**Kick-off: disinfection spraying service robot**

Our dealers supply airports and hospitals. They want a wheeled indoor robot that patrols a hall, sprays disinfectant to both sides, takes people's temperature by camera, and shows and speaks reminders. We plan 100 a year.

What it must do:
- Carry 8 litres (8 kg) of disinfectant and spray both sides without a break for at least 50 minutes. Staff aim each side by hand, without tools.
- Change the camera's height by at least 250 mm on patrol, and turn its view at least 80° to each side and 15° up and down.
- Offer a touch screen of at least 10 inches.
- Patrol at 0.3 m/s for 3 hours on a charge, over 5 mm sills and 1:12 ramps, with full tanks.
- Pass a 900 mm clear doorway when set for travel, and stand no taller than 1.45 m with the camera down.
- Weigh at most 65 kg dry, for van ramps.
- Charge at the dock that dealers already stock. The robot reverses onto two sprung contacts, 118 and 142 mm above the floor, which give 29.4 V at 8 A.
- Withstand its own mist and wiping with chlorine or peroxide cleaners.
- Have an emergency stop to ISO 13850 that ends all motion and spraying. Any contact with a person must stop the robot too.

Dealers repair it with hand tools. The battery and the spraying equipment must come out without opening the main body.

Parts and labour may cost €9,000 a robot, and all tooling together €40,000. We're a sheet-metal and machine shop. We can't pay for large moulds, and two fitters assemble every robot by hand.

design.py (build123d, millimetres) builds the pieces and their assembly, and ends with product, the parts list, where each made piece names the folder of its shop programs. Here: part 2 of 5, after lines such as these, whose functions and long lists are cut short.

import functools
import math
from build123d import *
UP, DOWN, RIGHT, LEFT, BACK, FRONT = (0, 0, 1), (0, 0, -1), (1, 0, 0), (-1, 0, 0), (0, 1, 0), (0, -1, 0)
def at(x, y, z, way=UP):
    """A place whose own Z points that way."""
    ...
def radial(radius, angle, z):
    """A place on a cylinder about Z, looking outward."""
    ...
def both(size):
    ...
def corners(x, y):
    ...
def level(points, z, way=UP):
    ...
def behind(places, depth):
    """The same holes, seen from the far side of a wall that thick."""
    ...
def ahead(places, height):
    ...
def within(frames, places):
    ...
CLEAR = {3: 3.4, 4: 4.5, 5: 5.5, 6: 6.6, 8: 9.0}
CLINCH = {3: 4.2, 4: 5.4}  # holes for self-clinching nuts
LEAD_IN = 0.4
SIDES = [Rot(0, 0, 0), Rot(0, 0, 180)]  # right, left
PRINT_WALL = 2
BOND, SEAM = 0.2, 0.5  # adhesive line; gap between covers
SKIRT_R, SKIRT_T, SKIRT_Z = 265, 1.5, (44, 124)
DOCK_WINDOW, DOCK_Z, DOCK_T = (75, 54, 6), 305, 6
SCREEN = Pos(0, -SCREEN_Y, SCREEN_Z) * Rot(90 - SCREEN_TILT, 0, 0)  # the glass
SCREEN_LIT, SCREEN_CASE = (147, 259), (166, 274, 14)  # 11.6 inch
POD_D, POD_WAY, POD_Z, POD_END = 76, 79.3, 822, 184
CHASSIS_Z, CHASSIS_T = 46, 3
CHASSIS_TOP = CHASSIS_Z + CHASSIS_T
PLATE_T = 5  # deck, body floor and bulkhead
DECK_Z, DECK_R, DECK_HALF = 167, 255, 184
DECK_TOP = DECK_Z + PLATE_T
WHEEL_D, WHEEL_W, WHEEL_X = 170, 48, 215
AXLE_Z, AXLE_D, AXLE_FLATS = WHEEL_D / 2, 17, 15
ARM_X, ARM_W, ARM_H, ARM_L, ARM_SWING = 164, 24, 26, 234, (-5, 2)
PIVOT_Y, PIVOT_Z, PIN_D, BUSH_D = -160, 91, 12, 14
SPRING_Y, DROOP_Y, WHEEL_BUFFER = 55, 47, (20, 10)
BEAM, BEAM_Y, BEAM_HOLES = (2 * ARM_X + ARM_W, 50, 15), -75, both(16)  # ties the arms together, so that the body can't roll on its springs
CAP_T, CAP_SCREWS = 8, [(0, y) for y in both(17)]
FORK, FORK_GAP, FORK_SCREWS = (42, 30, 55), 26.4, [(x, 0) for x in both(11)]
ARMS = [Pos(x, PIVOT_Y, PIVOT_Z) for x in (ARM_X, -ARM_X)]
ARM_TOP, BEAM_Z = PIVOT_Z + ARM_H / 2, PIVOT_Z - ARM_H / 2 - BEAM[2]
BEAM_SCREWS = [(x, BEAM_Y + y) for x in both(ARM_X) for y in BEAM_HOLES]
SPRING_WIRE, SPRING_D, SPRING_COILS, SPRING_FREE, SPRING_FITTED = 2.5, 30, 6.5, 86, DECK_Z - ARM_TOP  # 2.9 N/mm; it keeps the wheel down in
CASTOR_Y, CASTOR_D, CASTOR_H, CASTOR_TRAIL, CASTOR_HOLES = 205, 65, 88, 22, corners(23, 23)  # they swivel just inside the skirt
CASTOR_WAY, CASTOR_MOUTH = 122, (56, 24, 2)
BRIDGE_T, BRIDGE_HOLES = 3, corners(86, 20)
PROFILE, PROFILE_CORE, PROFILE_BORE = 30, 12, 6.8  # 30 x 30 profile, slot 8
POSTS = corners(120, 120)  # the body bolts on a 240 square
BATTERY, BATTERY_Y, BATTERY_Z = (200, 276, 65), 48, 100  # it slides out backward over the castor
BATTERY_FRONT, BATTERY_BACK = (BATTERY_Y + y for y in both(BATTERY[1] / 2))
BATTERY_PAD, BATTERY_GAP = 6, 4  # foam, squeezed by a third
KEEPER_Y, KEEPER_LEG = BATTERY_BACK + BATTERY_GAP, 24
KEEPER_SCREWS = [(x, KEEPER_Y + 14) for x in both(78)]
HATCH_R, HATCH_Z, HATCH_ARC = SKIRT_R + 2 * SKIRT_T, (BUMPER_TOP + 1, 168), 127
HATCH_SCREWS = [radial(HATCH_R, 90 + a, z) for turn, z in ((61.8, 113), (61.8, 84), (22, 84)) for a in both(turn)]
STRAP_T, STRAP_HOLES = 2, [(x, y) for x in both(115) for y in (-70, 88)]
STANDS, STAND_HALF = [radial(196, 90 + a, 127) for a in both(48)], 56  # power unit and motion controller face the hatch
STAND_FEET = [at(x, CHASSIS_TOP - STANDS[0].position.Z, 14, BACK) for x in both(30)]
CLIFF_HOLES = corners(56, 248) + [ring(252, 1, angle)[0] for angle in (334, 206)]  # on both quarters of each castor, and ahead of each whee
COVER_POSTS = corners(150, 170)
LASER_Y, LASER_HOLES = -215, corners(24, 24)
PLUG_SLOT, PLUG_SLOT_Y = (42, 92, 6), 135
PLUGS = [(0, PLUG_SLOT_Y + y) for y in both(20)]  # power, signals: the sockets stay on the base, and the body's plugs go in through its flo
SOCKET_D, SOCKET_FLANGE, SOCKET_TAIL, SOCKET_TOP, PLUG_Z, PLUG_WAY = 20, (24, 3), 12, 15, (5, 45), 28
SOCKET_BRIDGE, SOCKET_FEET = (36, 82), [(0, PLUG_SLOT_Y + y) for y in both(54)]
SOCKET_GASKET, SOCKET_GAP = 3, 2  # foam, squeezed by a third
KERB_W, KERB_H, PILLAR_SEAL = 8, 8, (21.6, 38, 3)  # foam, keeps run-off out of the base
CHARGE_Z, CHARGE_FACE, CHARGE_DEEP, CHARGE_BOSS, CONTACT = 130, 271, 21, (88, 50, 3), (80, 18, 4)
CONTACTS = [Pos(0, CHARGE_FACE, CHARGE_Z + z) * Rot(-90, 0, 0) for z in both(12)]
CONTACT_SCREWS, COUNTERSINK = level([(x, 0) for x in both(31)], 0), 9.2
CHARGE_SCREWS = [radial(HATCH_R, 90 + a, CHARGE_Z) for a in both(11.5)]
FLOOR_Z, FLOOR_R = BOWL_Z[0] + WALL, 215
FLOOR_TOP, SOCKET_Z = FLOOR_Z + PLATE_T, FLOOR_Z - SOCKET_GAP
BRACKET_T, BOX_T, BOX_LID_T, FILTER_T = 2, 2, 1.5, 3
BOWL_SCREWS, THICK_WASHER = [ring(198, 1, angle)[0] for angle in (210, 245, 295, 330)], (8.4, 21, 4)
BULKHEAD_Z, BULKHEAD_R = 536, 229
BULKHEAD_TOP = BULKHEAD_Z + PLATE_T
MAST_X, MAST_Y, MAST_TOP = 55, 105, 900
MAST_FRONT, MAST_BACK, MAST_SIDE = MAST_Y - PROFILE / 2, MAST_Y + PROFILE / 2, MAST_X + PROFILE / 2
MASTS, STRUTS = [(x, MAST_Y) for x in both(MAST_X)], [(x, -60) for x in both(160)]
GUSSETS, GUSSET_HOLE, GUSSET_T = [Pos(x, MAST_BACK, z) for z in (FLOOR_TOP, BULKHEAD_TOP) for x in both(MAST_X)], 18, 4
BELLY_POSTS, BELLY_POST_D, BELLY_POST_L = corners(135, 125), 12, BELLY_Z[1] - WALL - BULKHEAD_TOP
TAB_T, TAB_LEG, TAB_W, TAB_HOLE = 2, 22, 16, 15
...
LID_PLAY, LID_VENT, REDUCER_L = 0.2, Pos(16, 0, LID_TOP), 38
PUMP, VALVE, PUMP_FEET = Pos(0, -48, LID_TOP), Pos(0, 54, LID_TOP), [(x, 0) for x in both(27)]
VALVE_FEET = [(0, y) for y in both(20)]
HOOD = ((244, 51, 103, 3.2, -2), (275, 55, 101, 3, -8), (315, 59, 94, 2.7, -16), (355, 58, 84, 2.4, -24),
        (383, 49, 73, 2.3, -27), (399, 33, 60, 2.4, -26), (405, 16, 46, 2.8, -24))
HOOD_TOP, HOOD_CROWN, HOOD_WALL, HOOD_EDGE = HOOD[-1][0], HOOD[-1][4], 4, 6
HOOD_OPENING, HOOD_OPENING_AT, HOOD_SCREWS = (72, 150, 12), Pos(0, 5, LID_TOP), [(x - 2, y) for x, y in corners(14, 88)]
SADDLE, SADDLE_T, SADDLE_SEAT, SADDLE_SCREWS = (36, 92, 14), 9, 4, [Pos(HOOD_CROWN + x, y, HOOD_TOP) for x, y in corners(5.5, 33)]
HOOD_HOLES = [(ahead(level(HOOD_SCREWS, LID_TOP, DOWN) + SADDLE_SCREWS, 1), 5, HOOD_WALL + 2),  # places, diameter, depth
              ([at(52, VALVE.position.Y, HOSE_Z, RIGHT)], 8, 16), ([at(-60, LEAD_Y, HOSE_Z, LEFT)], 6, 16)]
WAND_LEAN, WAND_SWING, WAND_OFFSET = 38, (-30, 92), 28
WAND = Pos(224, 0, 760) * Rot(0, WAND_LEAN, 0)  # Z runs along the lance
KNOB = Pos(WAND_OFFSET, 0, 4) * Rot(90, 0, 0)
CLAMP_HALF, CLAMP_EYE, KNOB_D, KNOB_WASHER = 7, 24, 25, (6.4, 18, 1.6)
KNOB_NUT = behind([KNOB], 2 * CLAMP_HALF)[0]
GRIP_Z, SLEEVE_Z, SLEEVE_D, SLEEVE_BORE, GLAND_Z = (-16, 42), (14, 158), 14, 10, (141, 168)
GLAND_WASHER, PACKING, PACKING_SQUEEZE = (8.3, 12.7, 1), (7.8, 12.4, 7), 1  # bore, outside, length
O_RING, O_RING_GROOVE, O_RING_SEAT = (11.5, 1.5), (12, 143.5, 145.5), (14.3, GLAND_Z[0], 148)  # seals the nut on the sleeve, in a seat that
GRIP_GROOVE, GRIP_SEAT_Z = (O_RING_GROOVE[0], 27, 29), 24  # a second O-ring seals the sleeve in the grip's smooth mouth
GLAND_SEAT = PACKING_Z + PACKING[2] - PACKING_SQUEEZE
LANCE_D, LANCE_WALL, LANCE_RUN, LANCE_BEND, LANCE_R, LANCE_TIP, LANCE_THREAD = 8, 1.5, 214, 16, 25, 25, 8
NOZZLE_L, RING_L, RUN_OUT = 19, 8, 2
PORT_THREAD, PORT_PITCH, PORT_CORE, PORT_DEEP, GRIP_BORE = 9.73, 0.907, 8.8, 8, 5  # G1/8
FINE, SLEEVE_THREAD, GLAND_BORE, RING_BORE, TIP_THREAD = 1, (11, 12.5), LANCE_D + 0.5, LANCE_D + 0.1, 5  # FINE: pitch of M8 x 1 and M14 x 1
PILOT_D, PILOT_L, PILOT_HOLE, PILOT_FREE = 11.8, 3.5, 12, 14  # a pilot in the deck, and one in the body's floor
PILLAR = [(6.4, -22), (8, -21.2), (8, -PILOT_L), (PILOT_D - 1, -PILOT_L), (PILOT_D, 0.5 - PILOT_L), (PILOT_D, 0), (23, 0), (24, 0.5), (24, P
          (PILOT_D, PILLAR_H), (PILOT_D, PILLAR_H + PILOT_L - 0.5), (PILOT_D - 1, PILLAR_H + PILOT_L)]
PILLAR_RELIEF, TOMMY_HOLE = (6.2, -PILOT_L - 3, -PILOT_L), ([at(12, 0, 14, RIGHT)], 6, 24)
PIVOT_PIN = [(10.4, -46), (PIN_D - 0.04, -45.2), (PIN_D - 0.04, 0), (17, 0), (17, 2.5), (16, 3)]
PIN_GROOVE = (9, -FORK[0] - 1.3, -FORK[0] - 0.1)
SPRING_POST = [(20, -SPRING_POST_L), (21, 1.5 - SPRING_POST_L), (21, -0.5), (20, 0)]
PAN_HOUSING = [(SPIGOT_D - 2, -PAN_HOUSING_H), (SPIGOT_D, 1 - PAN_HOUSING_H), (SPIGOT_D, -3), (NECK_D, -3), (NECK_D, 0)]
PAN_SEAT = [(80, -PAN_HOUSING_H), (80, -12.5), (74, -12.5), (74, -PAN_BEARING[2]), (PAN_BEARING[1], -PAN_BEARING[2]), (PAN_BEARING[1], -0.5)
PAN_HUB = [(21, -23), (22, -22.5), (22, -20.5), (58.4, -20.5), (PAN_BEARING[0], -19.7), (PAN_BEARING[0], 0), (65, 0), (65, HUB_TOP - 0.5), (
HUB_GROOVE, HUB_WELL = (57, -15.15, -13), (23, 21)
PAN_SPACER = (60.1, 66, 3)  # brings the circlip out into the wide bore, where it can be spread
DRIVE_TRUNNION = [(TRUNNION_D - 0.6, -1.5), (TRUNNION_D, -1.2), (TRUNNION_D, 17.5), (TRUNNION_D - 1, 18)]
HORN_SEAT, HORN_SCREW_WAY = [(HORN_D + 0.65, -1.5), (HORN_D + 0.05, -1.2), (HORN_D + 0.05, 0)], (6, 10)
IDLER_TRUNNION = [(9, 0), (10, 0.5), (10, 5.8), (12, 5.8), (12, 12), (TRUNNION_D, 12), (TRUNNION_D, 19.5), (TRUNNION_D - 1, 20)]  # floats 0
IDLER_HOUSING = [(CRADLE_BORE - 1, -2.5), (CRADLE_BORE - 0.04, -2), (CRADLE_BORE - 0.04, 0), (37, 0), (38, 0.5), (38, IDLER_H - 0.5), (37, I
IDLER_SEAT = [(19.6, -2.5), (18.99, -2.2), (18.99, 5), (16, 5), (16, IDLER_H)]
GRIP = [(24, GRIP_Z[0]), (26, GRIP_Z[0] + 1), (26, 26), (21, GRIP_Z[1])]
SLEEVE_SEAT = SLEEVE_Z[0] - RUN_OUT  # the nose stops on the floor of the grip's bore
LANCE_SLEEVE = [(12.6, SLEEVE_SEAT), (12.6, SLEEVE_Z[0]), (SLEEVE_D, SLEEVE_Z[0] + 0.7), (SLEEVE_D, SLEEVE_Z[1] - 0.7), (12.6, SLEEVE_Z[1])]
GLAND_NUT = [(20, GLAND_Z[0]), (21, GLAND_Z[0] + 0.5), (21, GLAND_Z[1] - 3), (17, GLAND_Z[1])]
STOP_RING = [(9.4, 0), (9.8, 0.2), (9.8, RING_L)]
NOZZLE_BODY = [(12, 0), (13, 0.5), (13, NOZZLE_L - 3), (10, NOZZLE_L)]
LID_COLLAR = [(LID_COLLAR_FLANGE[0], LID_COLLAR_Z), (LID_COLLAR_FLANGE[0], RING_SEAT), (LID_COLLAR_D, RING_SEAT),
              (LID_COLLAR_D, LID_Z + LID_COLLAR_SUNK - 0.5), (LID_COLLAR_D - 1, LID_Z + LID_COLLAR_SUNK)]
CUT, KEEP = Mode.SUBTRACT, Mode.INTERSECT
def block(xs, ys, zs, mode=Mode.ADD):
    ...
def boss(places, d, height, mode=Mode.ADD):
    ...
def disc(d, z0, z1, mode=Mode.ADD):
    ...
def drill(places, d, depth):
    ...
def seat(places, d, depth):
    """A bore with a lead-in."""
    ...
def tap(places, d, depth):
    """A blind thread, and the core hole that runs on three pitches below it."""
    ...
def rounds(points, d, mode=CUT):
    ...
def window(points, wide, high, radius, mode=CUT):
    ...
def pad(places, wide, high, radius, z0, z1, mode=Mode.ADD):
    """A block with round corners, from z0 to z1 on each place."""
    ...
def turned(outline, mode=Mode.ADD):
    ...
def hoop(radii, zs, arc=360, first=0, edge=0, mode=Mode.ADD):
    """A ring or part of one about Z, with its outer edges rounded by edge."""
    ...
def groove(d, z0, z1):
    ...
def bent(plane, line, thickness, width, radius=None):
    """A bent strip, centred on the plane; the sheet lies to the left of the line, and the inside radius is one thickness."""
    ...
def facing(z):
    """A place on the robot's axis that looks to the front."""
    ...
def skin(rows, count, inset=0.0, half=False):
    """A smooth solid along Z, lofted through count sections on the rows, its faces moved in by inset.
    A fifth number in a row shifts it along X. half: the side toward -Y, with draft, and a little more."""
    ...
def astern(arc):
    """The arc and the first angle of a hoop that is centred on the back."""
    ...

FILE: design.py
def make_post_cover():
    low, radius, stop = PAN_Z + 1 - TILT_Z, NECK_D / 2, math.radians(TILT_STOP)
    flank = [((CHANNEL_HALF - z * math.sin(stop)) / math.cos(stop), z) for z in TILT_LUG_Z]
    with BuildPart() as tilt_lugs:
        with BuildSketch(*[Plane.YZ.offset(x) for x in both(TILT_LUG_X)]):
            Polygon(*flank, *[(-y, z) for y, z in reversed(flank)], align=None)
        extrude(amount=TILT_LUG_W / 2, both=True)
        Sphere(radius - PRINT_WALL / 2, rotation=(0, 90, 0), mode=CUT)
    with BuildPart() as cover:
        with BuildSketch(Plane.YZ):
            for r, mode in ((radius, Mode.ADD), (radius - PRINT_WALL, CUT)):
                with Locations((0, low)):
                    SlotCenterToCenter(-2 * low, 2 * r, rotation=90, mode=mode)
            with Locations((0, low)):
                Rectangle(100, 200, align=(Align.MIN, Align.MIN), mode=KEEP)
        revolve(axis=Axis.Z)
        boss(ahead(POST_SCREWS, 0.1), 11, 18)
        hoop((radius, radius + 10), (low, -10), mode=CUT)
        boss(POST_SCREWS, CLEAR[3], 20, CUT)
        boss(ahead(POST_SCREWS, 3), 6.5, 20, CUT)
        boss([at(-70, 0, 0, RIGHT)], TRUNNION_D + 2, 140, CUT)  # trunnions
        pad([Pos()], *CABLE_SLOT, 40, 70, CUT)
        add(tilt_lugs.part)
        hoop((PAN_PIN_R - 1.8, radius - PRINT_WALL / 2), (low, low + PAN_LUG_H), PAN_LUG_ARC, 270 - PAN_LUG_ARC / 2)
    return cover.part


def head_body(rows, way, inset=0.0):
    return Pos(0, HEAD_SEAM, HEAD_Z) * Rot(90 * way, 0, 0) * skin(rows, 20 if way > 0 else 12, inset)


def make_head_shell():
    with BuildPart() as room:
        add(head_body(HEAD, 1, PRINT_WALL))
        block(both(70), (FACE_Y + FACE_T + PRINT_WALL, 60), (HEAD_FLOOR, 200), KEEP)
        for x in both(53):
            block((x - 10, x + 10), (HEAD_SEAM - 12, HEAD_SEAM + 5), (HEAD_Z - 5, HEAD_Z + 5), CUT)
    with BuildPart() as shell:
        add(head_body(HEAD, 1))
        split(bisect_by=Plane.XZ.offset(-HEAD_SEAM))
        add(room.part, mode=CUT)
        Sphere(NECK_D / 2 + 1.5, rotation=(0, 90, 0), mode=CUT)  # socket over the post
        block(both(70), both(CHANNEL_HALF), (40, YOKE_TOP), CUT)
        face = Pos(0, FACE_Y, 0) * facing(FACE_Z)
        pad([face], FACE[0] + 0.6, FACE[1] + 0.6, FACE[2], -FACE_T, 1, CUT)
        pad([face], FACE[0] - 10, FACE[1] - 26, FACE[2] - 8, -8, 0, CUT)
        drill(level(HEAD_SCREWS, HEAD_FLOOR), CLEAR[4], 6)
        disc(HUB_CABLE_D + 3, YOKE_TOP, HEAD_FLOOR, CUT)
        drill(HEAD_BOSSES, 4, 7)
    return shell.part


def make_head_back():
    with BuildPart() as room:
        add(head_body(HEAD_BACK, -1, PRINT_WALL))
        for x in both(53):
            block((x - 11, x + 11), (HEAD_SEAM - 5, HEAD_SEAM + 45), (HEAD_Z - 5.5, HEAD_Z + 5.5), CUT)
    with BuildPart() as cap:
        add(head_body(HEAD_BACK, -1))
        split(bisect_by=Plane.XZ.offset(-HEAD_SEAM), keep=Keep.BOTTOM)
        add(room.part, mode=CUT)
        boss(HEAD_BOSSES, CLEAR[3], 5, CUT)
        boss(ahead(HEAD_BOSSES, 4), 6.5, 40, CUT)
    return cap.part


def make_face_pane():
    with BuildPart() as pane:
        with BuildSketch():
            RectangleRounded(*FACE)
            rounds(LENSES, LENS_D)
        extrude(amount=FACE_T)
    return pane.part


def make_arm_cover():
    with BuildPart() as cover:
        with BuildSketch(Plane.YZ.offset(38)) as outline:
            Circle(ARM_COVER_R)
            Rectangle(2 * ARM_COVER_R, ARM_COVER_TOP, align=(Align.CENTER, Align.MIN))
            fillet(outline.vertices().group_by(Axis.Y)[-1], 10)
        extrude(amount=ARM_COVER_X - 38)
        fillet(cover.edges().group_by(Axis.X)[-1], 7)
        block((30, NECK_D / 2 + 0.8), both(50), (-50, 22), CUT)
        Sphere(NECK_D / 2 + 1.2, rotation=(0, 90, 0), mode=CUT)
        with BuildSketch(Plane.YZ):
            Circle(YOKE_W / 2 + 0.3)
            Rectangle(YOKE_W + 0.6, YOKE_TOP + 0.3, align=(Align.CENTER, Align.MIN))
        extrude(amount=YOKE_HALF, mode=CUT)
        for side in SIDES:
            add(side * head_body(HEAD, 1, -0.5), mode=CUT)
        boss(YOKE_FACES[:1], TRUNNION_D + 1, 3.5, CUT)  # room for the trunnion's screws
        screws = within(YOKE_FACES[:1], level(ARM_COVER_SCREWS, 0))
        boss(screws, CLEAR[3], 10, CUT)
        boss(ahead(screws, 5), 6.5, 10, CUT)
    return cover.part


def make_holder_wrap():
    (x, y), inner = HOLDER_HALF, min(p[0] for p in HOLDER_CHEEK)
    with BuildPart() as wrap:
        bent(Plane.XY.offset(HOLDER_H / 2), [(inner - 5, -y), (x, -y), (x, y), (inner - 5, y)], HOLDER_T, HOLDER_H, HOLDER_R)
        with BuildSketch(Plane.XZ):
            Polygon((inner - 10, 0), *HOLDER_CHEEK, (inner - 10, HOLDER_H), align=None)
        extrude(amount=y + 1, both=True, mode=CUT)
        with BuildSketch(Plane.XZ) as level_window:
            Polygon(*HOLDER_WINDOW, align=None)
            fillet(level_window.vertices(), 6)
        extrude(amount=y + 1, both=True, mode=CUT)
        with BuildSketch(Plane.YZ.offset(x)):
            with Locations(*[(screw.position.Y, HOLDER_H) for screw in LID_SCREWS]):
                SlotCenterToCenter(2 * (HOLDER_H - LID_SCREWS[0].position.Z + LID_SETTING), CLEAR[4], rotation=90)
        extrude(amount=-HOLDER_T, mode=CUT)
        with BuildSketch(Plane.XZ.offset(-y)):  # the filler drops in here
            with Locations((0, HOLDER_H)):
                SlotCenterToCenter(2 * (HOLDER_H - FILLER.position.Z + 2), FILLER_FLANGE + 3, rotation=90)
        extrude(amount=HOLDER_T, mode=CUT)
    return wrap.part


def make_holder_wrap_left():
    with BuildPart() as wrap:
        add(make_holder_wrap())
        mirror(about=Plane.XZ, mode=Mode.REPLACE)
    return wrap.part


def make_holder_back():
    def seen(x, z):
        point = (HOLDER.inverse() * Pos(x, 0, z)).position
        return point.X, point.Z

    (x, y), lean = HOLDER_HALF, math.radians(HOLDER_LEAN)
    knee = (BULKHEAD_TOP - HANGER_FALL - HOLDER.position.Z + x * math.sin(lean)) / math.cos(lean)
    with BuildPart() as back:  # hanger, back and floor in one
        bent(Plane.XZ, [seen(196, BULKHEAD_TOP), seen(HANGER_BEND, BULKHEAD_TOP), (-x, knee), (-x, 0), (x + 5, 0)], HANGER_T, 2 * y + 10)
        pad([Pos(-100, 0, 0)], 200 + 2 * (x - HOLDER_T) - 0.2, 2 * (y - HOLDER_T) - 0.2, HOLDER_R, -1, 260, KEEP)
        for side in both(HANGER_HALF + 30):
            block((-140, 0), (side - 30, side + 30), (knee - 20, 260), CUT)
        pad([Pos(-x, 0, 110) * Location(Plane.YZ)], 160, 120, 20, -1, 4, CUT)
        disc(30, 0, HANGER_T, CUT)  # drain
        drill(within([HOLDER.inverse()], level(HANGER_SCREWS, BULKHEAD_TOP + 3)), CLEAR[5], 4)
    return back.part


def tank_body(inset=0):
    with BuildPart() as body:
        pad([Pos()], *[2 * (half - inset) for half in TANK_HALF], HOLDER_R - inset, TANK_Z[0] + inset, TANK_Z[1] - inset)
        fillet(body.edges().filter_by(Plane.XY), 8 - inset)
        disc(TANK_NECK - 2 * inset, TANK_Z[1] - 10, TANK_TOP - inset)
        root, lip = body.edges().filter_by(GeomType.CIRCLE).filter_by(lambda e: e.is_closed).sort_by(Axis.Z)
        fillet(root, NECK_THREAD[0] - TANK_Z[1] + inset)
        fillet(body.edges().sort_by(Axis.Z)[-1], TANK_TOP - NECK_THREAD[1] - inset)
    return body.part


def make_tank():
    with BuildPart() as tank:  # 4 litres
        add(tank_body())
        add(tank_body(TANK_WALL), mode=CUT)
        disc(TANK_MOUTH, TANK_TOP - 5, TANK_TOP, CUT)
        drill(*FILLER_HOLE)
    return tank.part


@functools.cache
def hood_body(inset=0.0):
    solid = skin(HOOD, 18, inset).split(Plane.XY.offset(LID_TOP + inset))
    return solid.fillet(HOOD_EDGE - inset, solid.edges().group_by(Axis.Z)[0])


def make_pump_hood():
    with BuildPart() as hood:
        add(hood_body())
        add(hood_body(HOOD_WALL), mode=CUT)
        pad([HOOD_OPENING_AT], *HOOD_OPENING, -1, HOOD_WALL + 1, CUT)
        for holes in HOOD_HOLES:
            drill(*holes)
    return hood.part


def make_wand_post():
    pivot = HOLDER.inverse() * WAND * KNOB
    with BuildPart() as post:
        pad([Pos(HOOD_CROWN - 3, 0, HOOD_TOP)], *SADDLE, -8, SADDLE_T)
        fillet(post.edges().group_by(Axis.Z)[-1], 2)
        boss(ahead([pivot], -CLAMP_HALF), KNOB_D + 1.5, SADDLE[1], CUT)  # room for the clamp's eye and the knob
        with BuildSketch(Plane.XZ.offset(-CLAMP_HALF)):
            with Locations(Pos(pivot.position.X, pivot.position.Z) * Rot(0, 0, -62) * Pos(9, 0)):
                SlotCenterToCenter(18, CLAMP_EYE)
        extrude(amount=-2 * CLAMP_HALF)
        add(skin(HOOD, 18), mode=CUT)
        drill(ahead([pivot], -CLAMP_HALF), CLEAR[6], 2 * CLAMP_HALF)
        with BuildSketch(Plane(HOLDER.inverse() * WAND * KNOB_NUT)):  # pocket of the knob's nut
            RegularPolygon(5.1, 6, major_radius=False)
        extrude(amount=CLAMP_HALF, mode=CUT)
        boss(SADDLE_SCREWS, CLEAR[4], SADDLE_T, CUT)
        boss(ahead(SADDLE_SCREWS, SADDLE_SEAT), 8.2, SADDLE_T, CUT)
    return post.part


# ---- Base
def module_holes(name):
    _, long, wide, *_ = MODULES[name]
    return corners(long / 2 + 6, wide / 2 - 12) if wide > 70 else [(x, 0) for x in both(long / 2 + 6)]


def module_screws(*names):
    return [place for name in names for place in within(MODULES[name][:1], level(module_holes(name), 0))]


DECK_MODULES, STAND_MODULES, INNER_MODULES, FLOOR_MODULES = (list(MODULES)[a:b] for a, b in ((0, 1), (1, 3), (3, 7), (7, 10)))
BOX_UNIT_SCREWS = module_screws(*INNER_MODULES, "Stepper driver")
FORK_FEET = [(arm.position.X + x, PIVOT_Y + y) for arm in ARMS for x, y in FORK_SCREWS]
BRIDGE_FEET = [(x, middle + y) for middle in both(CASTOR_Y) for x, y in BRIDGE_HOLES]
SPRINGS, DROOP_STOPS = ([(arm.position.X, y) for arm in ARMS] for y in (SPRING_Y, DROOP_Y))
LASER_SCREWS = [(x, LASER_Y + y) for x, y in LASER_HOLES]


def make_chassis_plate():
    with BuildPart() as plate:
        with BuildSketch():
            Circle(SKIRT_R - 0.1)
            window([(x, 0) for x in both(WHEEL_X - 4)], 66, WHEEL_D + 2, 8)
            window([(x, 0) for x in both(ARM_X)], 48, 58, 8)  # the axle drops through here
            rounds(CLIFF_HOLES, 12.2)
            rounds([(p.position.X, p.position.Y) for p in within(STANDS, STAND_FEET)], 4)
            rounds([(0, y) for y in both(CASTOR_Y)], CASTOR_WAY)
            window([(0, y) for y in both(SKIRT_R)], *CASTOR_MOUTH)
            rounds(POSTS + FORK_FEET, CLEAR[8])
            rounds(BRIDGE_FEET + STRAP_HOLES + DROOP_STOPS, CLEAR[6])
        extrude(amount=CHASSIS_T)
    return plate.part


def make_battery_hatch():
    radii, (wide, high, _) = (HATCH_R - SKIRT_T, HATCH_R), CHARGE_BOSS
    with BuildPart() as hatch:
        hoop(radii, HATCH_Z, *astern(HATCH_ARC))
        hoop((radii[0] - 1, radii[1] + 1), [CHARGE_Z + z for z in both(high / 2 + 0.3)], *astern(2 * math.degrees(math.asin((wide / 2 + 0.3) / radii[0]))), mode=CUT)
        drill(HATCH_SCREWS + CHARGE_SCREWS, CLEAR[4], 3)
    return hatch.part


def make_battery_keeper():
    with BuildPart() as keeper:
        bent(Plane.YZ, [(KEEPER_Y, BATTERY_Z + KEEPER_LEG), (KEEPER_Y, BATTERY_Z), (KEEPER_Y + KEEPER_LEG, BATTERY_Z)], STRAP_T, 176)
        boss(level(KEEPER_SCREWS, BATTERY_Z), CLEAR[4], STRAP_T, CUT)
    return keeper.part


def make_unit_stand():
    floor = STAND_FEET[0].position.Y
    with BuildPart() as stand:
        bent(Plane.YZ, [(floor, 23), (floor, -BRACKET_T), (20, -BRACKET_T)], BRACKET_T, 2 * STAND_HALF)
        boss(STAND_FEET, CLEAR[4], BRACKET_T, CUT)
        drill(level(module_holes(STAND_MODULES[0]), 0), CLINCH[4], BRACKET_T)
    return stand.part


def make_cross_beam():
    with BuildPart() as beam:
        with Locations((0, BEAM_Y, BEAM_Z)):
            Box(*BEAM, align=(Align.CENTER, Align.CENTER, Align.MIN))
        boss(level(BEAM_SCREWS, BEAM_Z), CLEAR[6], BEAM[2], CUT)
    return beam.part


def make_slot_kerb():
    wide, long, radius = PLUG_SLOT
    with BuildPart() as kerb:
        pad([Pos()], wide + 2 * KERB_W, long + 2 * KERB_W, radius + KERB_W, 0, KERB_H)
        pad([Pos()], *PLUG_SLOT, 0, KERB_H, CUT)
    return kerb.part


def make_socket_bridge():
    (near, far), under = (PLUG_SLOT_Y + y for y in both(SOCKET_BRIDGE[1] / 2)), SOCKET_Z - BRACKET_T
    with BuildPart() as bridge:
        bent(Plane.YZ, [(near - 21, DECK_TOP), (near, DECK_TOP), (near, under), (far, under), (far, DECK_TOP), (far + 21, DECK_TOP)], BRACKET_T, SOCKET_BRIDGE[0])
        drill(level(PLUGS, SOCKET_Z), SOCKET_D + 0.3, BRACKET_T)
        boss(level(SOCKET_FEET, DECK_TOP), CLEAR[4], BRACKET_T, CUT)
    return bridge.part


def make_socket_gasket():
    with BuildPart() as gasket:
        pad([Pos(0, PLUG_SLOT_Y, 0)], SOCKET_BRIDGE[0], SOCKET_BRIDGE[1] - 2 * BRACKET_T, 4, 0, SOCKET_GASKET)
        boss(level(PLUGS, 0), SOCKET_FLANGE[0], SOCKET_GASKET, CUT)
    return gasket.part


def make_pillar_seal():
    with BuildPart() as seal:
        hoop([d / 2 for d in PILLAR_SEAL[:2]], (0, PILLAR_SEAL[2]))
    return seal.part


def make_battery_pad():
    with BuildPart() as foam:
        pad([Pos()], 150, 18, 4, 0, BATTERY_PAD)
    return foam.part


def make_deck():
    with BuildPart() as deck:
        with BuildSketch():
            Circle(DECK_R)
            Rectangle(2 * DECK_HALF, 3 * DECK_R, mode=KEEP)
            rounds(STRAP_HOLES, 5)
            rounds(POSTS, PILOT_HOLE)
            rounds(SPRINGS, CLEAR[6])
            rounds(LASER_SCREWS, CLEAR[3])
            rounds([(0, LASER_Y)], HUB_CABLE_D)
            rounds(COVER_POSTS + SOCKET_FEET, 4)
            rounds([(p.position.X, p.position.Y) for p in module_screws(*DECK_MODULES)], 4)
        extrude(amount=PLATE_T)
    return deck.part


def profile_outline():
    half = PROFILE / 2
    side = [(half, 0.8 - half), (half, -4.1), (half - 2.2, -4.1), (half - 2.2, -8.25), (9.9, -8.25), (PROFILE_CORE / 2, -4.35)]
    side += [(x, -y) for x, y in reversed(side)]
    return [point for c, s in ((1, 0), (0, 1), (-1, 0), (0, -1)) for point in [(x * c - y * s, x * s + y * c) for x, y in side]]


def profile(length, ends):
    with BuildPart() as bar:
        with BuildSketch():
            Polygon(*profile_outline(), align=None)
            Circle(PROFILE_BORE / 2, mode=CUT)
        extrude(amount=length)
        drill([at(0, 0, 0, DOWN), at(0, 0, length)][:ends], 8, 20)
    return bar.part


def make_post():
    return profile(DECK_Z - CHASSIS_TOP, 2)


def make_strut():
    return profile(BULKHEAD_Z - FLOOR_TOP, 2)


MAST_HOLES, HEAD_WAY = [at(0, PROFILE / 2, z - FLOOR_TOP, BACK) for z in LIFT_SCREW_Z], (9, 3)


def make_mast():
    with BuildPart() as mast:
        add(profile(MAST_TOP - FLOOR_TOP, 1))
        drill(MAST_HOLES, *HEAD_WAY)  # the heads pass the lips and seat on the core
        drill(MAST_HOLES, CLEAR[5], PROFILE)
    return mast.part


def make_castor_bridge():
    with BuildPart() as bridge:
        bent(Plane.XZ, [(-97, CHASSIS_TOP), (-64, CHASSIS_TOP), (-64, CASTOR_H), (64, CASTOR_H), (64, CHASSIS_TOP), (97, CHASSIS_TOP)], BRIDGE_T, 66)
        drill(level(CASTOR_HOLES + BRIDGE_HOLES, CASTOR_H + BRIDGE_T), CLEAR[6], CASTOR_H)
    return bridge.part


def make_battery_clamp():
    x, front, back = BATTERY[0] / 2 + 1, BATTERY_FRONT + 5, KEEPER_Y + KEEPER_LEG
    with BuildPart() as clamp:  # a channel that hangs under the deck
        bent(Plane.XZ.offset(-(front + back) / 2), [(x + 24, DECK_Z), (x, DECK_Z), (x, BATTERY_Z), (-x, BATTERY_Z), (-x, DECK_Z), (-x - 24, DECK_Z)], STRAP_T, back - front)
        block(both(x + 25), (100, back), (DECK_Z - 12, DECK_Z), CUT)  # passes between the rear posts
        block(both(x + 25), (BATTERY_BACK - 10, back), (BATTERY_Z + 14, DECK_Z), CUT)  # and leaves room for the leads
        bent(Plane.YZ, [(0, BATTERY_Z), (BATTERY_FRONT, BATTERY_Z), (BATTERY_FRONT, BATTERY_Z + 20)], STRAP_T, 120)
        drill(level(STRAP_HOLES, DECK_Z), CLEAR[5], STRAP_T)
        drill(level(KEEPER_SCREWS, BATTERY_Z), CLINCH[4], STRAP_T)
    return clamp.part


def make_pivot_fork():
    low = CHASSIS_TOP - PIVOT_Z
    with BuildPart() as fork:
        with BuildSketch(Plane.XZ.offset(-FORK[1] / 2)) as outline:
            with Locations((0, low + FORK[2] / 2)):
                Rectangle(FORK[0], FORK[2])
            RectangleRounded(FORK_GAP, 40, 5.5, mode=CUT)
            chamfer(outline.vertices().group_by(Axis.Y)[-1], 1)
        extrude(amount=FORK[1])
        seat([at(x, 0, 0, (x, 0, 0)) for x in both(FORK[0] / 2)], PIN_D, FORK[0])
        tap(level(FORK_SCREWS, low, DOWN), 8, 15)
    return fork.part


ARM_THREADS = within([Pos(0, -PIVOT_Y, 0)], level(CAP_SCREWS + [(0, BEAM_Y + y) for y in BEAM_HOLES], -ARM_H / 2, DOWN) + [at(0, SPRING_Y, ARM_H / 2)])


def make_swing_arm():
    flat = AXLE_Z + AXLE_FLATS / 2 - PIVOT_Z
    with BuildPart() as arm:
        with BuildSketch(Plane.YZ.offset(-ARM_W / 2)) as outline:
            Circle(ARM_H / 2)
            Rectangle(ARM_L, ARM_H, align=(Align.MIN, Align.CENTER))
            window([(-PIVOT_Y, flat - 15)], AXLE_D + 0.1, 30, 3.5)
            chamfer(outline.vertices().group_by(Axis.Y)[0].filter_by_position(Axis.X, 50, ARM_L), 0.8)
        extrude(amount=ARM_W)
        seat([at(x, 0, 0, (x, 0, 0)) for x in both(ARM_W / 2)], BUSH_D, ARM_W)
        tap(ARM_THREADS, 6, 14)
    return arm.part


def make_axle_cap():
    with BuildPart() as cap:
        with BuildSketch():
            RectangleRounded(ARM_W - 2, 54, 3)
            rounds(CAP_SCREWS, CLEAR[6])
        extrude(amount=CAP_T)
    return cap.part


def make_pivot_pin():
    with BuildPart() as pin:
        turned(PIVOT_PIN)
        groove(*PIN_GROOVE)  # DIN 6799, size 9
    return pin.part

def make_spring_post():
    with BuildPart() as post:
        turned(SPRING_POST)
        tap([Pos()], 6, 14)
    return post.part


def make_wheel_spring():
    with BuildPart() as spring:
        hoop((SPRING_D / 2 - SPRING_WIRE, SPRING_D / 2), (0, SPRING_FITTED))
    return spring.part


def make_pillar():
    with BuildPart() as pillar:
        turned(PILLAR)
        groove(*PILLAR_RELIEF)
        tap([Pos(0, 0, PILLAR[-1][1])], 8, 21)
        drill(*TOMMY_HOLE)
    return pillar.part


def make_charging_block():
    face = Pos(0, CHARGE_FACE, CHARGE_Z) * Rot(-90, 0, 0)
    with BuildPart() as charger:  # lies behind the hatch and comes through it
        pad([face], 126, CHARGE_BOSS[1] + 6, 6, -CHARGE_DEEP, 0)
        disc(2 * (HATCH_R - SKIRT_T) - 0.1, 0, 200, KEEP)
        pad([face], *CHARGE_BOSS, -CHARGE_DEEP, -1)
        pad(CONTACTS, CONTACT[0] + 0.4, CONTACT[1] + 0.4, 3, -CONTACT[2], 0, CUT)
        drill(within(CONTACTS, CONTACT_SCREWS), CLEAR[4], CHARGE_DEEP)
        drill(CHARGE_SCREWS, 5, SKIRT_T + 8)
    return charger.part


def make_charging_contact():
    with BuildPart() as contact:
        pad([Pos()], *CONTACT[:2], 3, -CONTACT[2], 0)
        with Locations(*CONTACT_SCREWS):
            CounterSinkHole(CLEAR[4] / 2, COUNTERSINK / 2, CONTACT[2], 90)
    return contact.part


# ---- Body frame
GUSSET_FEET = [(x, MAST_BACK + GUSSET_HOLE) for x in both(MAST_X)]


def make_body_floor():
    with BuildPart() as floor:
        with BuildSketch():
            Circle(FLOOR_R)
            rounds(POSTS[:1], PILOT_HOLE)  # one pillar places the body, the one across clocks it in a slot, and the others are free
            with Locations(POSTS[3]):
                SlotOverall(PILOT_FREE, PILOT_HOLE, rotation=45, mode=CUT)
            rounds(POSTS[1:3], PILOT_FREE)
            rounds(MASTS + STRUTS, CLEAR[8])
            rounds(PLUGS, PLUG_WAY)
            rounds(BOX_FEET + [(s * x, s * y) for s in both(1) for x, y in BOWL_SCREWS], CLEAR[4])
            rounds([(s * x, s * y) for s in both(1) for x, y in SENSOR_FEET] + [(p.position.X, p.position.Y) for p in module_screws(*FLOOR_MODULES)], 4)
            rounds(GUARD_FEET, 4)
            rounds(GUSSET_FEET, 5)
            window([(x + 14 * k, y) for x, y in FLOOR_VENTS for k in (-1, 0, 1)], 7, 80, 3)  # air inlet
        extrude(amount=PLATE_T)
    return floor.part


def make_bulkhead():
    with BuildPart() as plate:
        with BuildSketch():
            Circle(BULKHEAD_R)
            window([(0, 48)], 148, 148, 4)  # masts, lift and chain
            window([(0, 125)], 60, 50, 8)
            window([(0, -82)], 270, 56, 12)
            window([(x, 25) for x in both(135)], 80, 120, 15)
            rounds(STRUTS, CLEAR[8])
            rounds(BELLY_POSTS, CLEAR[5])
            rounds([(p.position.X, p.position.Y) for p in within(UPPER_TABS, [TAB_FOOT])], CLEAR[4])
            rounds(GUSSET_FEET + [(s * x, y) for s in both(1) for x, y in HANGER_SCREWS], 5)
            rounds(DEPTH_FEET, 4)
            rounds([(ANTENNA.position.X, ANTENNA.position.Y)], 12.2)
        extrude(amount=PLATE_T)
    return plate.part


def make_angle_tab():
    with BuildPart() as tab:
        bent(Plane.XZ, [(0, TAB_LEG), (0, 0), (TAB_LEG, 0)], TAB_T, TAB_W)
        drill([TAB_FOOT, TAB_SIDE], CLINCH[4], TAB_T)
    return tab.part


def make_belly_post():
    with BuildPart() as post:
        disc(BELLY_POST_D, 0, BELLY_POST_L)
        tap([at(0, 0, 0, DOWN), at(0, 0, BELLY_POST_L)], 5, 12)
    return post.part


def sensor_stand(wall_y, floor, feet, sensors):
    with BuildPart() as stand:
        top = sensors[-1].position.Z + 12
        bent(Plane.YZ, [(wall_y, top), (wall_y, floor), (feet[0][1] + 9, floor)], BRACKET_T, 2 * feet[1][0] + 20)
        drill(level(feet, floor + BRACKET_T), CLEAR[4], BRACKET_T)
        boss(within(sensors, SENSOR_HOLES), CLEAR[3], BRACKET_T, CUT)
        drill(sensors, 14, BRACKET_T)
    return stand.part


CAMERA_LEAD = Pos(0, SENSOR_WALL_Y, DOCK_Z + 37) * Rot(90, 0, 0)


def make_lower_sensor_stand():
    with BuildPart() as stand:
        add(sensor_stand(SENSOR_WALL_Y, FLOOR_TOP, SENSOR_FEET, [SENSOR_SEAT, *SONAR_PAIRS]))
        drill([CAMERA_LEAD], 18, BRACKET_T)
    return stand.part


def make_camera_bracket():
    tip = (CAMERA_LEAN * Pos(0, 11, 0)).position
    with BuildPart() as bracket:
        bent(Plane.YZ, [(tip.Y, tip.Z), (CAMERA_KNEE, BRACKET_T), (-9, BRACKET_T)], BRACKET_T, 60)
        drill(SENSOR_HOLES, 3, BRACKET_T)
        boss(within([CAMERA_LEAN], SENSOR_HOLES), CLEAR[3], BRACKET_T, CUT)
        drill([CAMERA_LEAN], 14, BRACKET_T)
    return bracket.part


def make_depth_camera_stand():
    return sensor_stand(DEPTH_WALL_Y, BULKHEAD_TOP, DEPTH_FEET, [DEPTH_CAMERA])


CHAIN_ANCHOR = [at(CHAIN_X + x, BOX_Y, CHAIN_Z, FRONT) for x in both(9)]
BOX_NUTS = behind(BOX_UNIT_SCREWS + BOX_POSTS + level(BOX_FEET, FLOOR_TOP, DOWN) + within([FAN], level(FAN_HOLES, 0)), BOX_T)
BOARD_NUTS = behind(within([BOARD_SEAT], level(BOARD_HOLES, 0)), BOX_T)


def make_control_box():
    back, front, relief = BOX_Y + BOX_T, BOX_Y - BOX_DEEP + 0.5, 2 * BOX_T + 1
    with BuildPart() as box:
        bent(Plane.YZ, [(front, FLOOR_TOP), (back, FLOOR_TOP), (back, BOX_TOP), (front, BOX_TOP)], BOX_T, 2 * (BOX_HALF - relief))
        bent(Plane.XY.offset((FLOOR_TOP + BOX_TOP) / 2), [(BOX_HALF, front), (BOX_HALF, back), (-BOX_HALF, back), (-BOX_HALF, front)], BOX_T, BOX_TOP - FLOOR_TOP - 2 * relief)
        drill(BOX_NUTS, CLINCH[4], BOX_T)
        drill(BOARD_NUTS, CLINCH[3], BOX_T)
        drill(CHAIN_ANCHOR, CLEAR[3], BOX_T)
        drill([FAN], 56, BOX_T)
        pad(BOX_WINDOWS, *BOX_WINDOW, -BOX_T, 0, CUT)
    return box.part


def make_chain_guard():
    (left, right), (front, back), relief = GUARD_X, GUARD_Y, 2 * GUARD_T + 1
    with BuildPart() as guard:
        bent(Plane.YZ.offset((left + right - relief) / 2), [(back - GUARD_T, GUARD_TOP), (back - GUARD_T, FLOOR_TOP), (GUARD_FEET[0][1] + 9, FLOOR_TOP)], GUARD_T, right - relief - left)
        bent(Plane.XY.offset((FLOOR_TOP + relief + GUARD_TOP) / 2), [(right, front), (right, back), (left, back)], GUARD_T, GUARD_TOP - FLOOR_TOP - relief)
        boss(level(GUARD_FEET, FLOOR_TOP), CLEAR[4], GUARD_T, CUT)
    return guard.part


def box_front(low, high):
    """The box's front is in two parts, so that each comes out through the waist."""
    near = BOX_DEEP - BOX_Y
    with BuildPart() as lid:
        pad([facing((low + high) / 2)], 2 * BOX_HALF, high - low - SEAM, 3, near, near + BOX_LID_T)
        boss(ahead(BOX_POSTS, BOX_DEEP), CLEAR[4], BOX_LID_T, CUT)
    return lid.part


def make_control_box_lid():
    with BuildPart() as lid:
        add(box_front(FLOOR_TOP + SEAM, BOX_SEAM_Z))
        pad([Pos(12 * k, 0, 0) * facing(BOX_INLET_Z) for k in range(-6, 7)], 6, 40, 2.5, 100, 110, CUT)  # air inlet
    return lid.part


def make_board_cover():
    with BuildPart() as cover:
        add(box_front(BOX_SEAM_Z, BOX_TOP))
        pad([facing(BOX_SEAM_Z)], 70, 40, 8, 100, 110, CUT)  # cables to the front
    return cover.part


def make_dust_filter():
    with BuildPart() as mat:
        pad([Pos()], 170, 56, 4, 0, FILTER_T)
    return mat.part


def make_floor_filter():
    with BuildPart() as mat:
        pad([Pos()], 44, 92, 4, 0, FILTER_T)
    return mat.part


def make_side_plate_right():
    flange = Plane(SCREEN).offset(-SCREEN_CASE[2] - BRACKET_T)
    with BuildPart() as plate:
        bent(Plane(flange.origin, RIGHT, flange.y_dir), [(MAST_SIDE, 300), (MAST_SIDE, 0), (96, 0)], BRACKET_T, 400)
        low, high = ([flange.from_local_coords((0, v, w)) for w in (5, -30)] for v in (-105, 85))
        with BuildSketch(Plane.YZ):
            Polygon(*[(p.Y, p.Z) for p in low], (MAST_BACK, 742), (MAST_BACK, MAST_TOP), *[(p.Y, p.Z) for p in high[::-1]], align=None)
        extrude(amount=100, mode=KEEP)
        boss([at(MAST_SIDE, MAST_Y, z, RIGHT) for z in SIDE_SCREW_Z], CLEAR[5], BRACKET_T, CUT)
        boss([at(MAST_SIDE, y, POD_Z, RIGHT) for y in POD_EARS], CLINCH[4], BRACKET_T, CUT)
        drill(within([Location(flange)], level(SCREEN_SCREWS[2:], 0)), 5, BRACKET_T)
    return plate.part


def make_side_plate_left():
    with BuildPart() as plate:
        add(make_side_plate_right())
        mirror(about=Plane.YZ, mode=Mode.REPLACE)
    return plate.part


def make_screen_plate():
    with BuildPart() as plate:
        with BuildSketch():
            RectangleRounded(189, 220, 8)
            rounds(SCREEN_SCREWS + SURROUND_SCREWS + VESA, CLEAR[4])
            window([(0, y) for y in both(76)], 110, 36, 8)
        extrude(amount=-BRACKET_T)
    return plate.part


MOTOR_BLOCK, THRUST_BLOCK = SPINDLE * Pos(0, 0, MOTOR_Z), SPINDLE * Pos(0, 0, THRUST_Z)
BLOCK_SCREWS = ahead(within([MOTOR_BLOCK], MOTOR_BLOCK_SCREWS) + within([THRUST_BLOCK], THRUST_BLOCK_SCREWS), LIFT_T)
LIFT_SCREWS = [at(x, MAST_FRONT, z, BACK) for z in LIFT_SCREW_Z for x in both(MAST_X)]
LIFT_STOP = Pos(BUFFER_X, LIFT_Y - STOP_BLOCK[1] / 2, FOOT_Z - BUFFER - STOP_BLOCK[2])
STOP_THREADS, STOP_SEAT = [at(0, STOP_BLOCK[1] / 2, z, BACK) for z in (6, 22)], Pos(0, BUFFER_Y - LIFT_STOP.position.Y, STOP_BLOCK[2])
STOP_SCREWS = ahead(within([LIFT_STOP], STOP_THREADS), LIFT_T)
CARRIAGE_SCREWS = within(CARRIAGES, level(CARRIAGE_HOLES, RAIL_H + SLIDE_T))
SLIDE_SCREWS = ahead(within([Pos(0, 0, FOOT_Z)], FOOT_SCREWS), SLIDE_ARM[1])


def make_lift_plate():
    with BuildPart() as plate:
        pad([facing(sum(LIFT_Z) / 2)], 2 * MAST_SIDE - 2, LIFT_Z[1] - LIFT_Z[0], 4, -MAST_FRONT, -LIFT_Y)
        drill(LIFT_SCREWS, 5, LIFT_T)
        drill(ahead(within([Pos(0, 0, CROWN_Z)], CROWN_SCREWS), LIFT_T), CLEAR[5], LIFT_T)
        drill(within([RAIL], level(RAIL_HOLES, 0)) + within(LIMITS, level(LIMIT_HOLES, 0)), 3, LIFT_T)
        drill(STOP_SCREWS, CLEAR[4], LIFT_T)
        with Locations(*BLOCK_SCREWS):
            CounterSinkHole(CLEAR[4] / 2, COUNTERSINK / 2, LIFT_T, 90)
    return plate.part


def make_slide_bracket():
    low, front, tip, under = CARRIAGES[0].position.Z - 20, SLIDE_Y - SLIDE_T, SLIDE_Y - SLIDE_ARM[0], FOOT_Z - SLIDE_ARM[1]
    with BuildPart() as bracket:
        with BuildSketch(Plane.YZ) as outline:
            Polygon((SLIDE_Y, low), (SLIDE_Y, FOOT_Z), (tip, FOOT_Z), (tip, under), (front, under), (front, low), align=None)
            fillet(outline.vertices().sort_by_distance((front, under))[0], 5.5)
        extrude(amount=SLIDE_W / 2, both=True)
        drill(CARRIAGE_SCREWS, CLEAR[3], SLIDE_T)
        drill(SLIDE_SCREWS, CLEAR[5], SLIDE_ARM[1])
    return bracket.part


def make_stop_block():
    with BuildPart() as stop:
        Box(*STOP_BLOCK, align=(Align.CENTER, Align.CENTER, Align.MIN))
        tap(STOP_THREADS, 4, 8)
        tap([STOP_SEAT], 4, 12)
    return stop.part


def make_motor_block():
    with BuildPart() as mount:
        pad([Pos()], 2 * SPINDLE_BACK, 2 * SPINDLE_BACK, 2, 0, MOTOR_BLOCK_T)
        disc(MOTOR_PILOT, 0, MOTOR_BLOCK_T, CUT)
        boss(level(MOTOR_HOLES, 0), CLEAR[3], MOTOR_BLOCK_T, CUT)
        tap(MOTOR_BLOCK_SCREWS, 4, 8)
    return mount.part


def make_thrust_block():
    with BuildPart() as housing:
        pad([Pos()], 2 * SPINDLE_BACK, 2 * SPINDLE_BACK, 2, 0, THRUST_H)
        floor = THRUST_H - 2 * THRUST_W
        turned([(THRUST_BORE, 0), (THRUST_BORE, floor), (THRUST_D, floor), (THRUST_D, THRUST_H - LEAD_IN), (THRUST_D + 2 * LEAD_IN, THRUST_H)], CUT)
        tap(level(THRUST_SCREWS, THRUST_H), 3, 7)
        tap(THRUST_BLOCK_SCREWS, 4, 8)
    return housing.part


def make_thrust_cover():
    with BuildPart() as cover:
        with BuildSketch():
            RectangleRounded(41, 30, 3)
            Circle(THRUST_BORE / 2, mode=CUT)
            rounds(THRUST_SCREWS, CLEAR[3])
        extrude(amount=BRACKET_T)
    return cover.part


def neck_screws(z, d=NECK_D):
    return [radial(d / 2, a, z) for a in NECK_SCREW_ANGLES]


def make_neck_foot():
    with BuildPart() as foot:
        with BuildSketch() as outline:
            Circle(62)
            Rectangle(124, LIFT_Y - 6, align=(Align.CENTER, Align.MIN))
            fillet(outline.vertices().group_by(Axis.Y)[-1], 4)
            window([(0, SLIDE_Y + 23)], 56, 40, 6.5)  # the rail passes here
        extrude(amount=FOOT_T)
        disc(SPIGOT_D, FOOT_T, FOOT_T + SPIGOT_H)
        chamfer(foot.edges().group_by(Axis.Z)[-1], SPIGOT_LEAD_IN)
        disc(FOOT_POCKET, FOOT_FLOOR, FOOT_T + SPIGOT_H, CUT)
        boss([SPINDLE], NUT_WAY, FOOT_T, CUT)
        boss(within([SPINDLE], level(NUT_HOLES, 0)), CLEAR[3], FOOT_T, CUT)
        boss(level(CHAIN_HOLES, 0), 3, FOOT_T, CUT)
        boss([Pos(0, CHAIN_Y, 0)], FOOT_CABLE_D, FOOT_T, CUT)
        drill(FOOT_SCREWS, 5, FOOT_FLOOR)
        drill(neck_screws(NECK_SCREW_Z[0] - FOOT_Z, SPIGOT_D), 4, 11)
    return foot.part


def make_neck_tube():
    with BuildPart() as tube:
        hoop((NECK_D / 2 - NECK_WALL, NECK_D / 2), NECK_Z, first=90)
        seat([at(0, 0, NECK_Z[0], DOWN), at(0, 0, NECK_Z[1])], NECK_SEAT, NECK_SEAT_DEEP)
        drill([place for z in NECK_SCREW_Z for place in neck_screws(z)], CLEAR[4], 3)
    return tube.part


CROWN_BEARING, CROWN_SEAT, CROWN_WAY = (8, 16, 5), (15.99, 5.5), 13  # 688, in a seat N7


def make_mast_crown():
    with BuildPart() as crown:
        with BuildSketch() as outline:
            Circle(73)
            Rectangle(146, LIFT_Y, align=(Align.CENTER, Align.MIN))
            fillet(outline.vertices().group_by(Axis.Y)[-1], 12)
            Circle(CROWN_BORE / 2, mode=CUT)
            rounds(COLLAR_SCREWS, CLEAR[3])
            rounds([(BUFFER_X, BUFFER_Y)], 4)
        extrude(amount=CROWN_T)
        tap(CROWN_SCREWS, 5, 12)
        boss([SPINDLE], CROWN_WAY, CROWN_T, CUT)
        seat([SPINDLE * Rot(180, 0, 0)], *CROWN_SEAT)
    return crown.part


# ---- Pan and tilt
def make_pan_housing():
    with BuildPart() as housing:
        turned(PAN_HOUSING)
        turned(PAN_SEAT, CUT)
        tap(level(RETAINER_SCREWS, 0), 3, 8)
        drill(PAN_PINS, PAN_PIN[0], PAN_PIN_HOLE)
        with Locations(*behind(PAN_PINS, PAN_PIN_HOLE)):  # the drill's point
            Cone(PAN_PIN[0] / 2, 0, 0.3 * PAN_PIN[0], align=(Align.CENTER, Align.CENTER, Align.MIN), mode=CUT)
        tap(level(SERVO_PLATE_SCREWS, -PAN_HOUSING_H, DOWN), 4, 9)
        tap(neck_screws(NECK_SCREW_Z[1] - PAN_Z, SPIGOT_D), 4, 10)
    return housing.part


def make_pan_retainer():
    with BuildPart() as retainer:
        with BuildSketch():
            Circle(52)
            Circle(37, mode=CUT)
            rounds(RETAINER_SCREWS, CLEAR[3])
        extrude(amount=BRACKET_T)
    return retainer.part


def make_pan_hub():
    with BuildPart() as hub:
        turned(PAN_HUB)
        groove(*HUB_GROOVE)  # DIN 471, 60 x 2
        drill([Pos(0, 0, HUB_TOP)], *HUB_WELL)
        drill(level(HORN_HOLES, 0), CLEAR[3], 30)
        drill([Pos(0, HUB_CABLE_Y, HUB_TOP)], HUB_CABLE_D, 30)
        tap(level(HUB_SCREWS, HUB_TOP), 4, 9)
    return hub.part


def make_pan_spacer():
    with BuildPart() as spacer:
        hoop([d / 2 for d in PAN_SPACER[:2]], (0, PAN_SPACER[2]))
    return spacer.part


def make_servo_plate():
    with BuildPart() as plate:
        with BuildSketch():
            window([(0, 24.5)], 80, 31, 6, Mode.ADD)
            Circle(HORN_D / 2 + 1, mode=CUT)
            rounds(SERVO_HOLES, CLEAR[3])
            rounds(SERVO_PLATE_SCREWS, CLEAR[4])
        extrude(amount=CRADLE_T)
    return plate.part


def make_tilt_cradle():
    low = PAN_Z + HUB_TOP - TILT_Z
    with BuildPart() as cradle:
        bent(Plane.XZ, [(-CRADLE_HALF, 30), (-CRADLE_HALF, low), (CRADLE_HALF, low), (CRADLE_HALF, 30)], CRADLE_T, 58)
        pad([Pos(0, 0, -40) * Location(Plane.YZ)], 58.0, 126, 22, -50, 50, KEEP)
        boss(level(HUB_SCREWS, low), CLEAR[4], CRADLE_T, CUT)
        boss([Pos(0, HUB_CABLE_Y, low)], HUB_CABLE_D, CRADLE_T, CUT)
        drill([IDLER], CRADLE_BORE, 2 * CRADLE_HALF)
        boss(within([TILT_SERVO], level(SERVO_HOLES, 0)), CLEAR[3], CRADLE_T, CUT)
        drill(within([IDLER], level(IDLER_SCREWS, 0)) + POST_SCREWS, 3, CRADLE_T)
    return cradle.part


def tenon(z):
    with BuildSketch(Plane.XY.offset(z)) as outline:
        SlotOverall(*TENON[:2], rotation=90)
    extrude(outline.sketch, TENON[2])


def make_drive_trunnion():
    top = DRIVE_TRUNNION[-1][1]
    with BuildPart() as trunnion:
        turned(DRIVE_TRUNNION)
        turned(HORN_SEAT, CUT)
        tenon(top)
        drill(level(HORN_HOLES, top), CLEAR[3], top)
        drill(level(HORN_HOLES, top), *HORN_SCREW_WAY)
        tap(level(YOKE_SCREWS, top), 3, 9)
    return trunnion.part


def make_idler_trunnion():
    with BuildPart() as trunnion:
        turned(IDLER_TRUNNION)
        tenon(IDLER_TRUNNION[-1][1])
        boss(level(YOKE_SCREWS, 11), 3, 10, CUT)
    return trunnion.part


def make_idler_housing():
    with BuildPart() as housing:
        turned(IDLER_HOUSING)
        turned(IDLER_SEAT, CUT)  # bearing 6800
        boss(level(IDLER_SCREWS, 0), CLEAR[3], IDLER_H, CUT)
    return housing.part


def make_yoke():
    with BuildPart() as yoke:
        bent(Plane.XZ, [(YOKE_HALF, 0), (YOKE_HALF, YOKE_TOP), (-YOKE_HALF, YOKE_TOP), (-YOKE_HALF, 0)], YOKE_T, YOKE_W)
        boss(ahead(YOKE_FACES, -YOKE_T), YOKE_W, YOKE_T)
        with BuildSketch(Plane.YZ):
            with Locations((0, -YOKE_W / 2)):
                SlotOverall(YOKE_W + TENON[0], TENON[1] + 0.2, rotation=90)
                Rectangle(7, 7, rotation=45)  # lead-in
        extrude(amount=YOKE_HALF, both=True, mode=CUT)
        drill(within(YOKE_FACES, level(YOKE_SCREWS, 0)), CLEAR[3], YOKE_T)
        drill(within(YOKE_FACES, level(ARM_COVER_SCREWS, 0)), 3, YOKE_T)
        drill(level(HEAD_SCREWS, YOKE_TOP), CLEAR[4], YOKE_T)
        drill([Pos(0, 0, YOKE_TOP)], HUB_CABLE_D, YOKE_T)
    return yoke.part


def make_camera_plate():
    with BuildPart() as plate:
        bent(Plane.YZ, [(CAMERA_WALL_Y, FACE_Z + 24), (CAMERA_WALL_Y, HEAD_FLOOR), (22, HEAD_FLOOR)], BRACKET_T, 72)
        boss(level(HEAD_SCREWS, HEAD_FLOOR), CLINCH[4], BRACKET_T, CUT)
        disc(24, HEAD_FLOOR, HEAD_FLOOR + BRACKET_T, CUT)  # stands clear of the leads
        boss(within(CAMERAS, CAMERA_HOLES), CLEAR[3], BRACKET_T, CUT)
        drill(CAMERAS, 16, BRACKET_T)
    return plate.part


# ---- Sprayers
LID_TOP_THREADS = within([PUMP], level(PUMP_FEET, 0)) + within([VALVE], level(VALVE_FEET, 0))
LID_END_THREADS = ahead(LID_SCREWS, -HOLDER_T - LID_PLAY)


def make_tank_lid():
    with BuildPart() as lid:
        pad([Pos()], *[2 * (half - HOLDER_T - LID_PLAY) for half in HOLDER_HALF], HOLDER_R, LID_Z, LID_TOP)
        hoop([d / 2 for d in LID_GROOVE], (LID_Z, LID_Z + LID_COLLAR_SUNK), mode=CUT)
        boss([Pos(0, DIP_Y, LID_Z)], DIP_SEAT, LID_T, CUT)
        boss([Pos(0, FLOAT_Y, LID_Z)], 8, LID_T, CUT)
        drill([LID_VENT], 6, LID_T)
        boss(level(HOOD_SCREWS, LID_Z), CLEAR[4], LID_T, CUT)
        drill(LID_TOP_THREADS, 4, LID_T)
        tap(LID_END_THREADS, 4, 13)
    return lid.part


def make_lid_collar():
    with BuildPart() as collar:
        turned(LID_COLLAR)
        disc(TANK_MOUTH, LID_COLLAR_Z, LID_TOP, CUT)
    return collar.part


def make_tank_gasket():
    with BuildPart() as gasket:
        hoop((TANK_MOUTH / 2, GASKET_D / 2), (0, GASKET_T))
    return gasket.part


def make_dip_tube():
    with BuildPart() as tube:
        hoop((DIP_D / 2 - DIP_WALL, DIP_D / 2), DIP_Z)
    return tube.part


GRIP_SCREW = at(-18, 0, 4, LEFT)


def make_wand_clamp():
    with BuildPart() as clamp:
        disc(33, -8, 16)
        chamfer(clamp.edges().filter_by(GeomType.CIRCLE), 1)
        boss(ahead([KNOB], -CLAMP_HALF), CLAMP_EYE, 2 * CLAMP_HALF)
        block((10, WAND_OFFSET), both(CLAMP_HALF), (-6.5, 14.5))
        boss(ahead([GRIP_SCREW], -5), 11, 6)
        disc(26.3, -9, 17, CUT)
        drill(ahead([KNOB], CLAMP_HALF), 6.3, 2 * CLAMP_HALF)
        drill(ahead([GRIP_SCREW], 1), 5, 8)
    return clamp.part


def make_wand_grip():
    with BuildPart() as grip:
        turned(GRIP)
        disc(SLEEVE_D, SLEEVE_Z[0], GRIP_Z[1], CUT)  # M14 x 1
        disc(SLEEVE_D - FINE, SLEEVE_SEAT, GRIP_Z[1], CUT)
        seat([Pos(0, 0, GRIP_Z[1])], O_RING_SEAT[0], GRIP_Z[1] - GRIP_SEAT_Z)
        disc(PORT_THREAD, GRIP_Z[0], GRIP_Z[0] + PORT_DEEP, CUT)  # G1/8
        disc(PORT_CORE, GRIP_Z[0], GRIP_Z[0] + PORT_DEEP + RUN_OUT, CUT)
        disc(GRIP_BORE, *GRIP_Z, CUT)
    return grip.part


def make_lance_sleeve():
    with BuildPart() as sleeve:
        turned(LANCE_SLEEVE)  # M14 x 1 at both ends
        groove(*O_RING_GROOVE)
        groove(*GRIP_GROOVE)
        disc(SLEEVE_BORE, SLEEVE_SEAT, SLEEVE_Z[1], CUT)
    return sleeve.part


def make_gland_washer():
    with BuildPart() as washer:
        hoop([d / 2 for d in GLAND_WASHER[:2]], (0, GLAND_WASHER[2]))
    return washer.part


def make_gland_nut():
    with BuildPart() as nut:
        turned(GLAND_NUT)
        disc(SLEEVE_D, GLAND_Z[0], SLEEVE_Z[1] + RUN_OUT, CUT)  # M14 x 1, with two turns in hand
        disc(SLEEVE_D - FINE, GLAND_Z[0], GLAND_SEAT, CUT)
        disc(GLAND_BORE, *GLAND_Z, CUT)
        seat([at(0, 0, GLAND_Z[0], DOWN)], O_RING_SEAT[0], O_RING_SEAT[2] - O_RING_SEAT[1])
    return nut.part


def make_lance():
    with BuildPart() as lance:
        with BuildLine(Plane.XZ) as path:
            Line((0, 0), (0, LANCE_RUN))
            bend = CenterArc((-LANCE_R, LANCE_RUN), LANCE_R, 0, LANCE_BEND)
            Line(bend @ 1, bend @ 1 + (bend % 1) * LANCE_TIP)
        with BuildSketch():
            Circle(LANCE_D / 2)
            Circle(LANCE_D / 2 - LANCE_WALL, mode=CUT)
        sweep(path=path.line)
    return lance.part

def make_stop_ring():
    with BuildPart() as stop:
        turned(STOP_RING)
        disc(RING_BORE, 0, RING_L, CUT)
    return stop.part


def make_nozzle_body():
    with BuildPart() as nozzle:
        turned(NOZZLE_BODY)
        disc(LANCE_D, 0, LANCE_THREAD + RUN_OUT, CUT)  # M8 x 1, sealed and locked with thread sealant
        disc(LANCE_D - FINE, 0, LANCE_THREAD + 2 * RUN_OUT, CUT)
        disc(TIP_THREAD, 0, NOZZLE_L, CUT)  # M5
    return nozzle.part


def make_spray_board():
    with BuildPart() as board:
        with BuildSketch():
            Rectangle(*BOARD[:2])
            rounds(BOARD_HOLES, 3.2)
        extrude(amount=BOARD[2])
    return board.part


# ---- Bought units, modelled from outside
def make_hub_stator():
    with BuildPart() as stator:  # windings, encoder and parking brake on the axle
        turned([(AXLE_D, -21), (AXLE_D, -12), (118, -12), (118, 12), (AXLE_D, 12), (AXLE_D, 25), (62, 25), (62, 37), (22, 37), (22, 39), (AXLE_D, 39), (AXLE_D, 64)])
        for x in both(AXLE_FLATS / 2 + 2):
            block((x - 2, x + 2), both(10), (39, 64), CUT)
        disc(8, 56, 64, CUT)  # the cable leaves through the axle
    return stator.part


def make_hub_rotor():
    half = WHEEL_W / 2
    with BuildPart() as rotor:
        turned([(60, -half), (134, 3 - half), (134, half - 3), (60, half)])
        turned([(AXLE_D + 0.1, -21.1), (AXLE_D + 0.1, -12.1), (119, -12.1), (119, 12.1), (AXLE_D + 0.1, 12.1), (AXLE_D + 0.1, half)], CUT)
    return rotor.part


def make_tyre():
    with BuildPart() as tyre:
        hoop((67, WHEEL_D / 2), both(WHEEL_W / 2), edge=8)
        for z in both(8):
            hoop((WHEEL_D / 2 - 2, WHEEL_D), (z - 1.5, z + 1.5), mode=CUT)
    return tyre.part
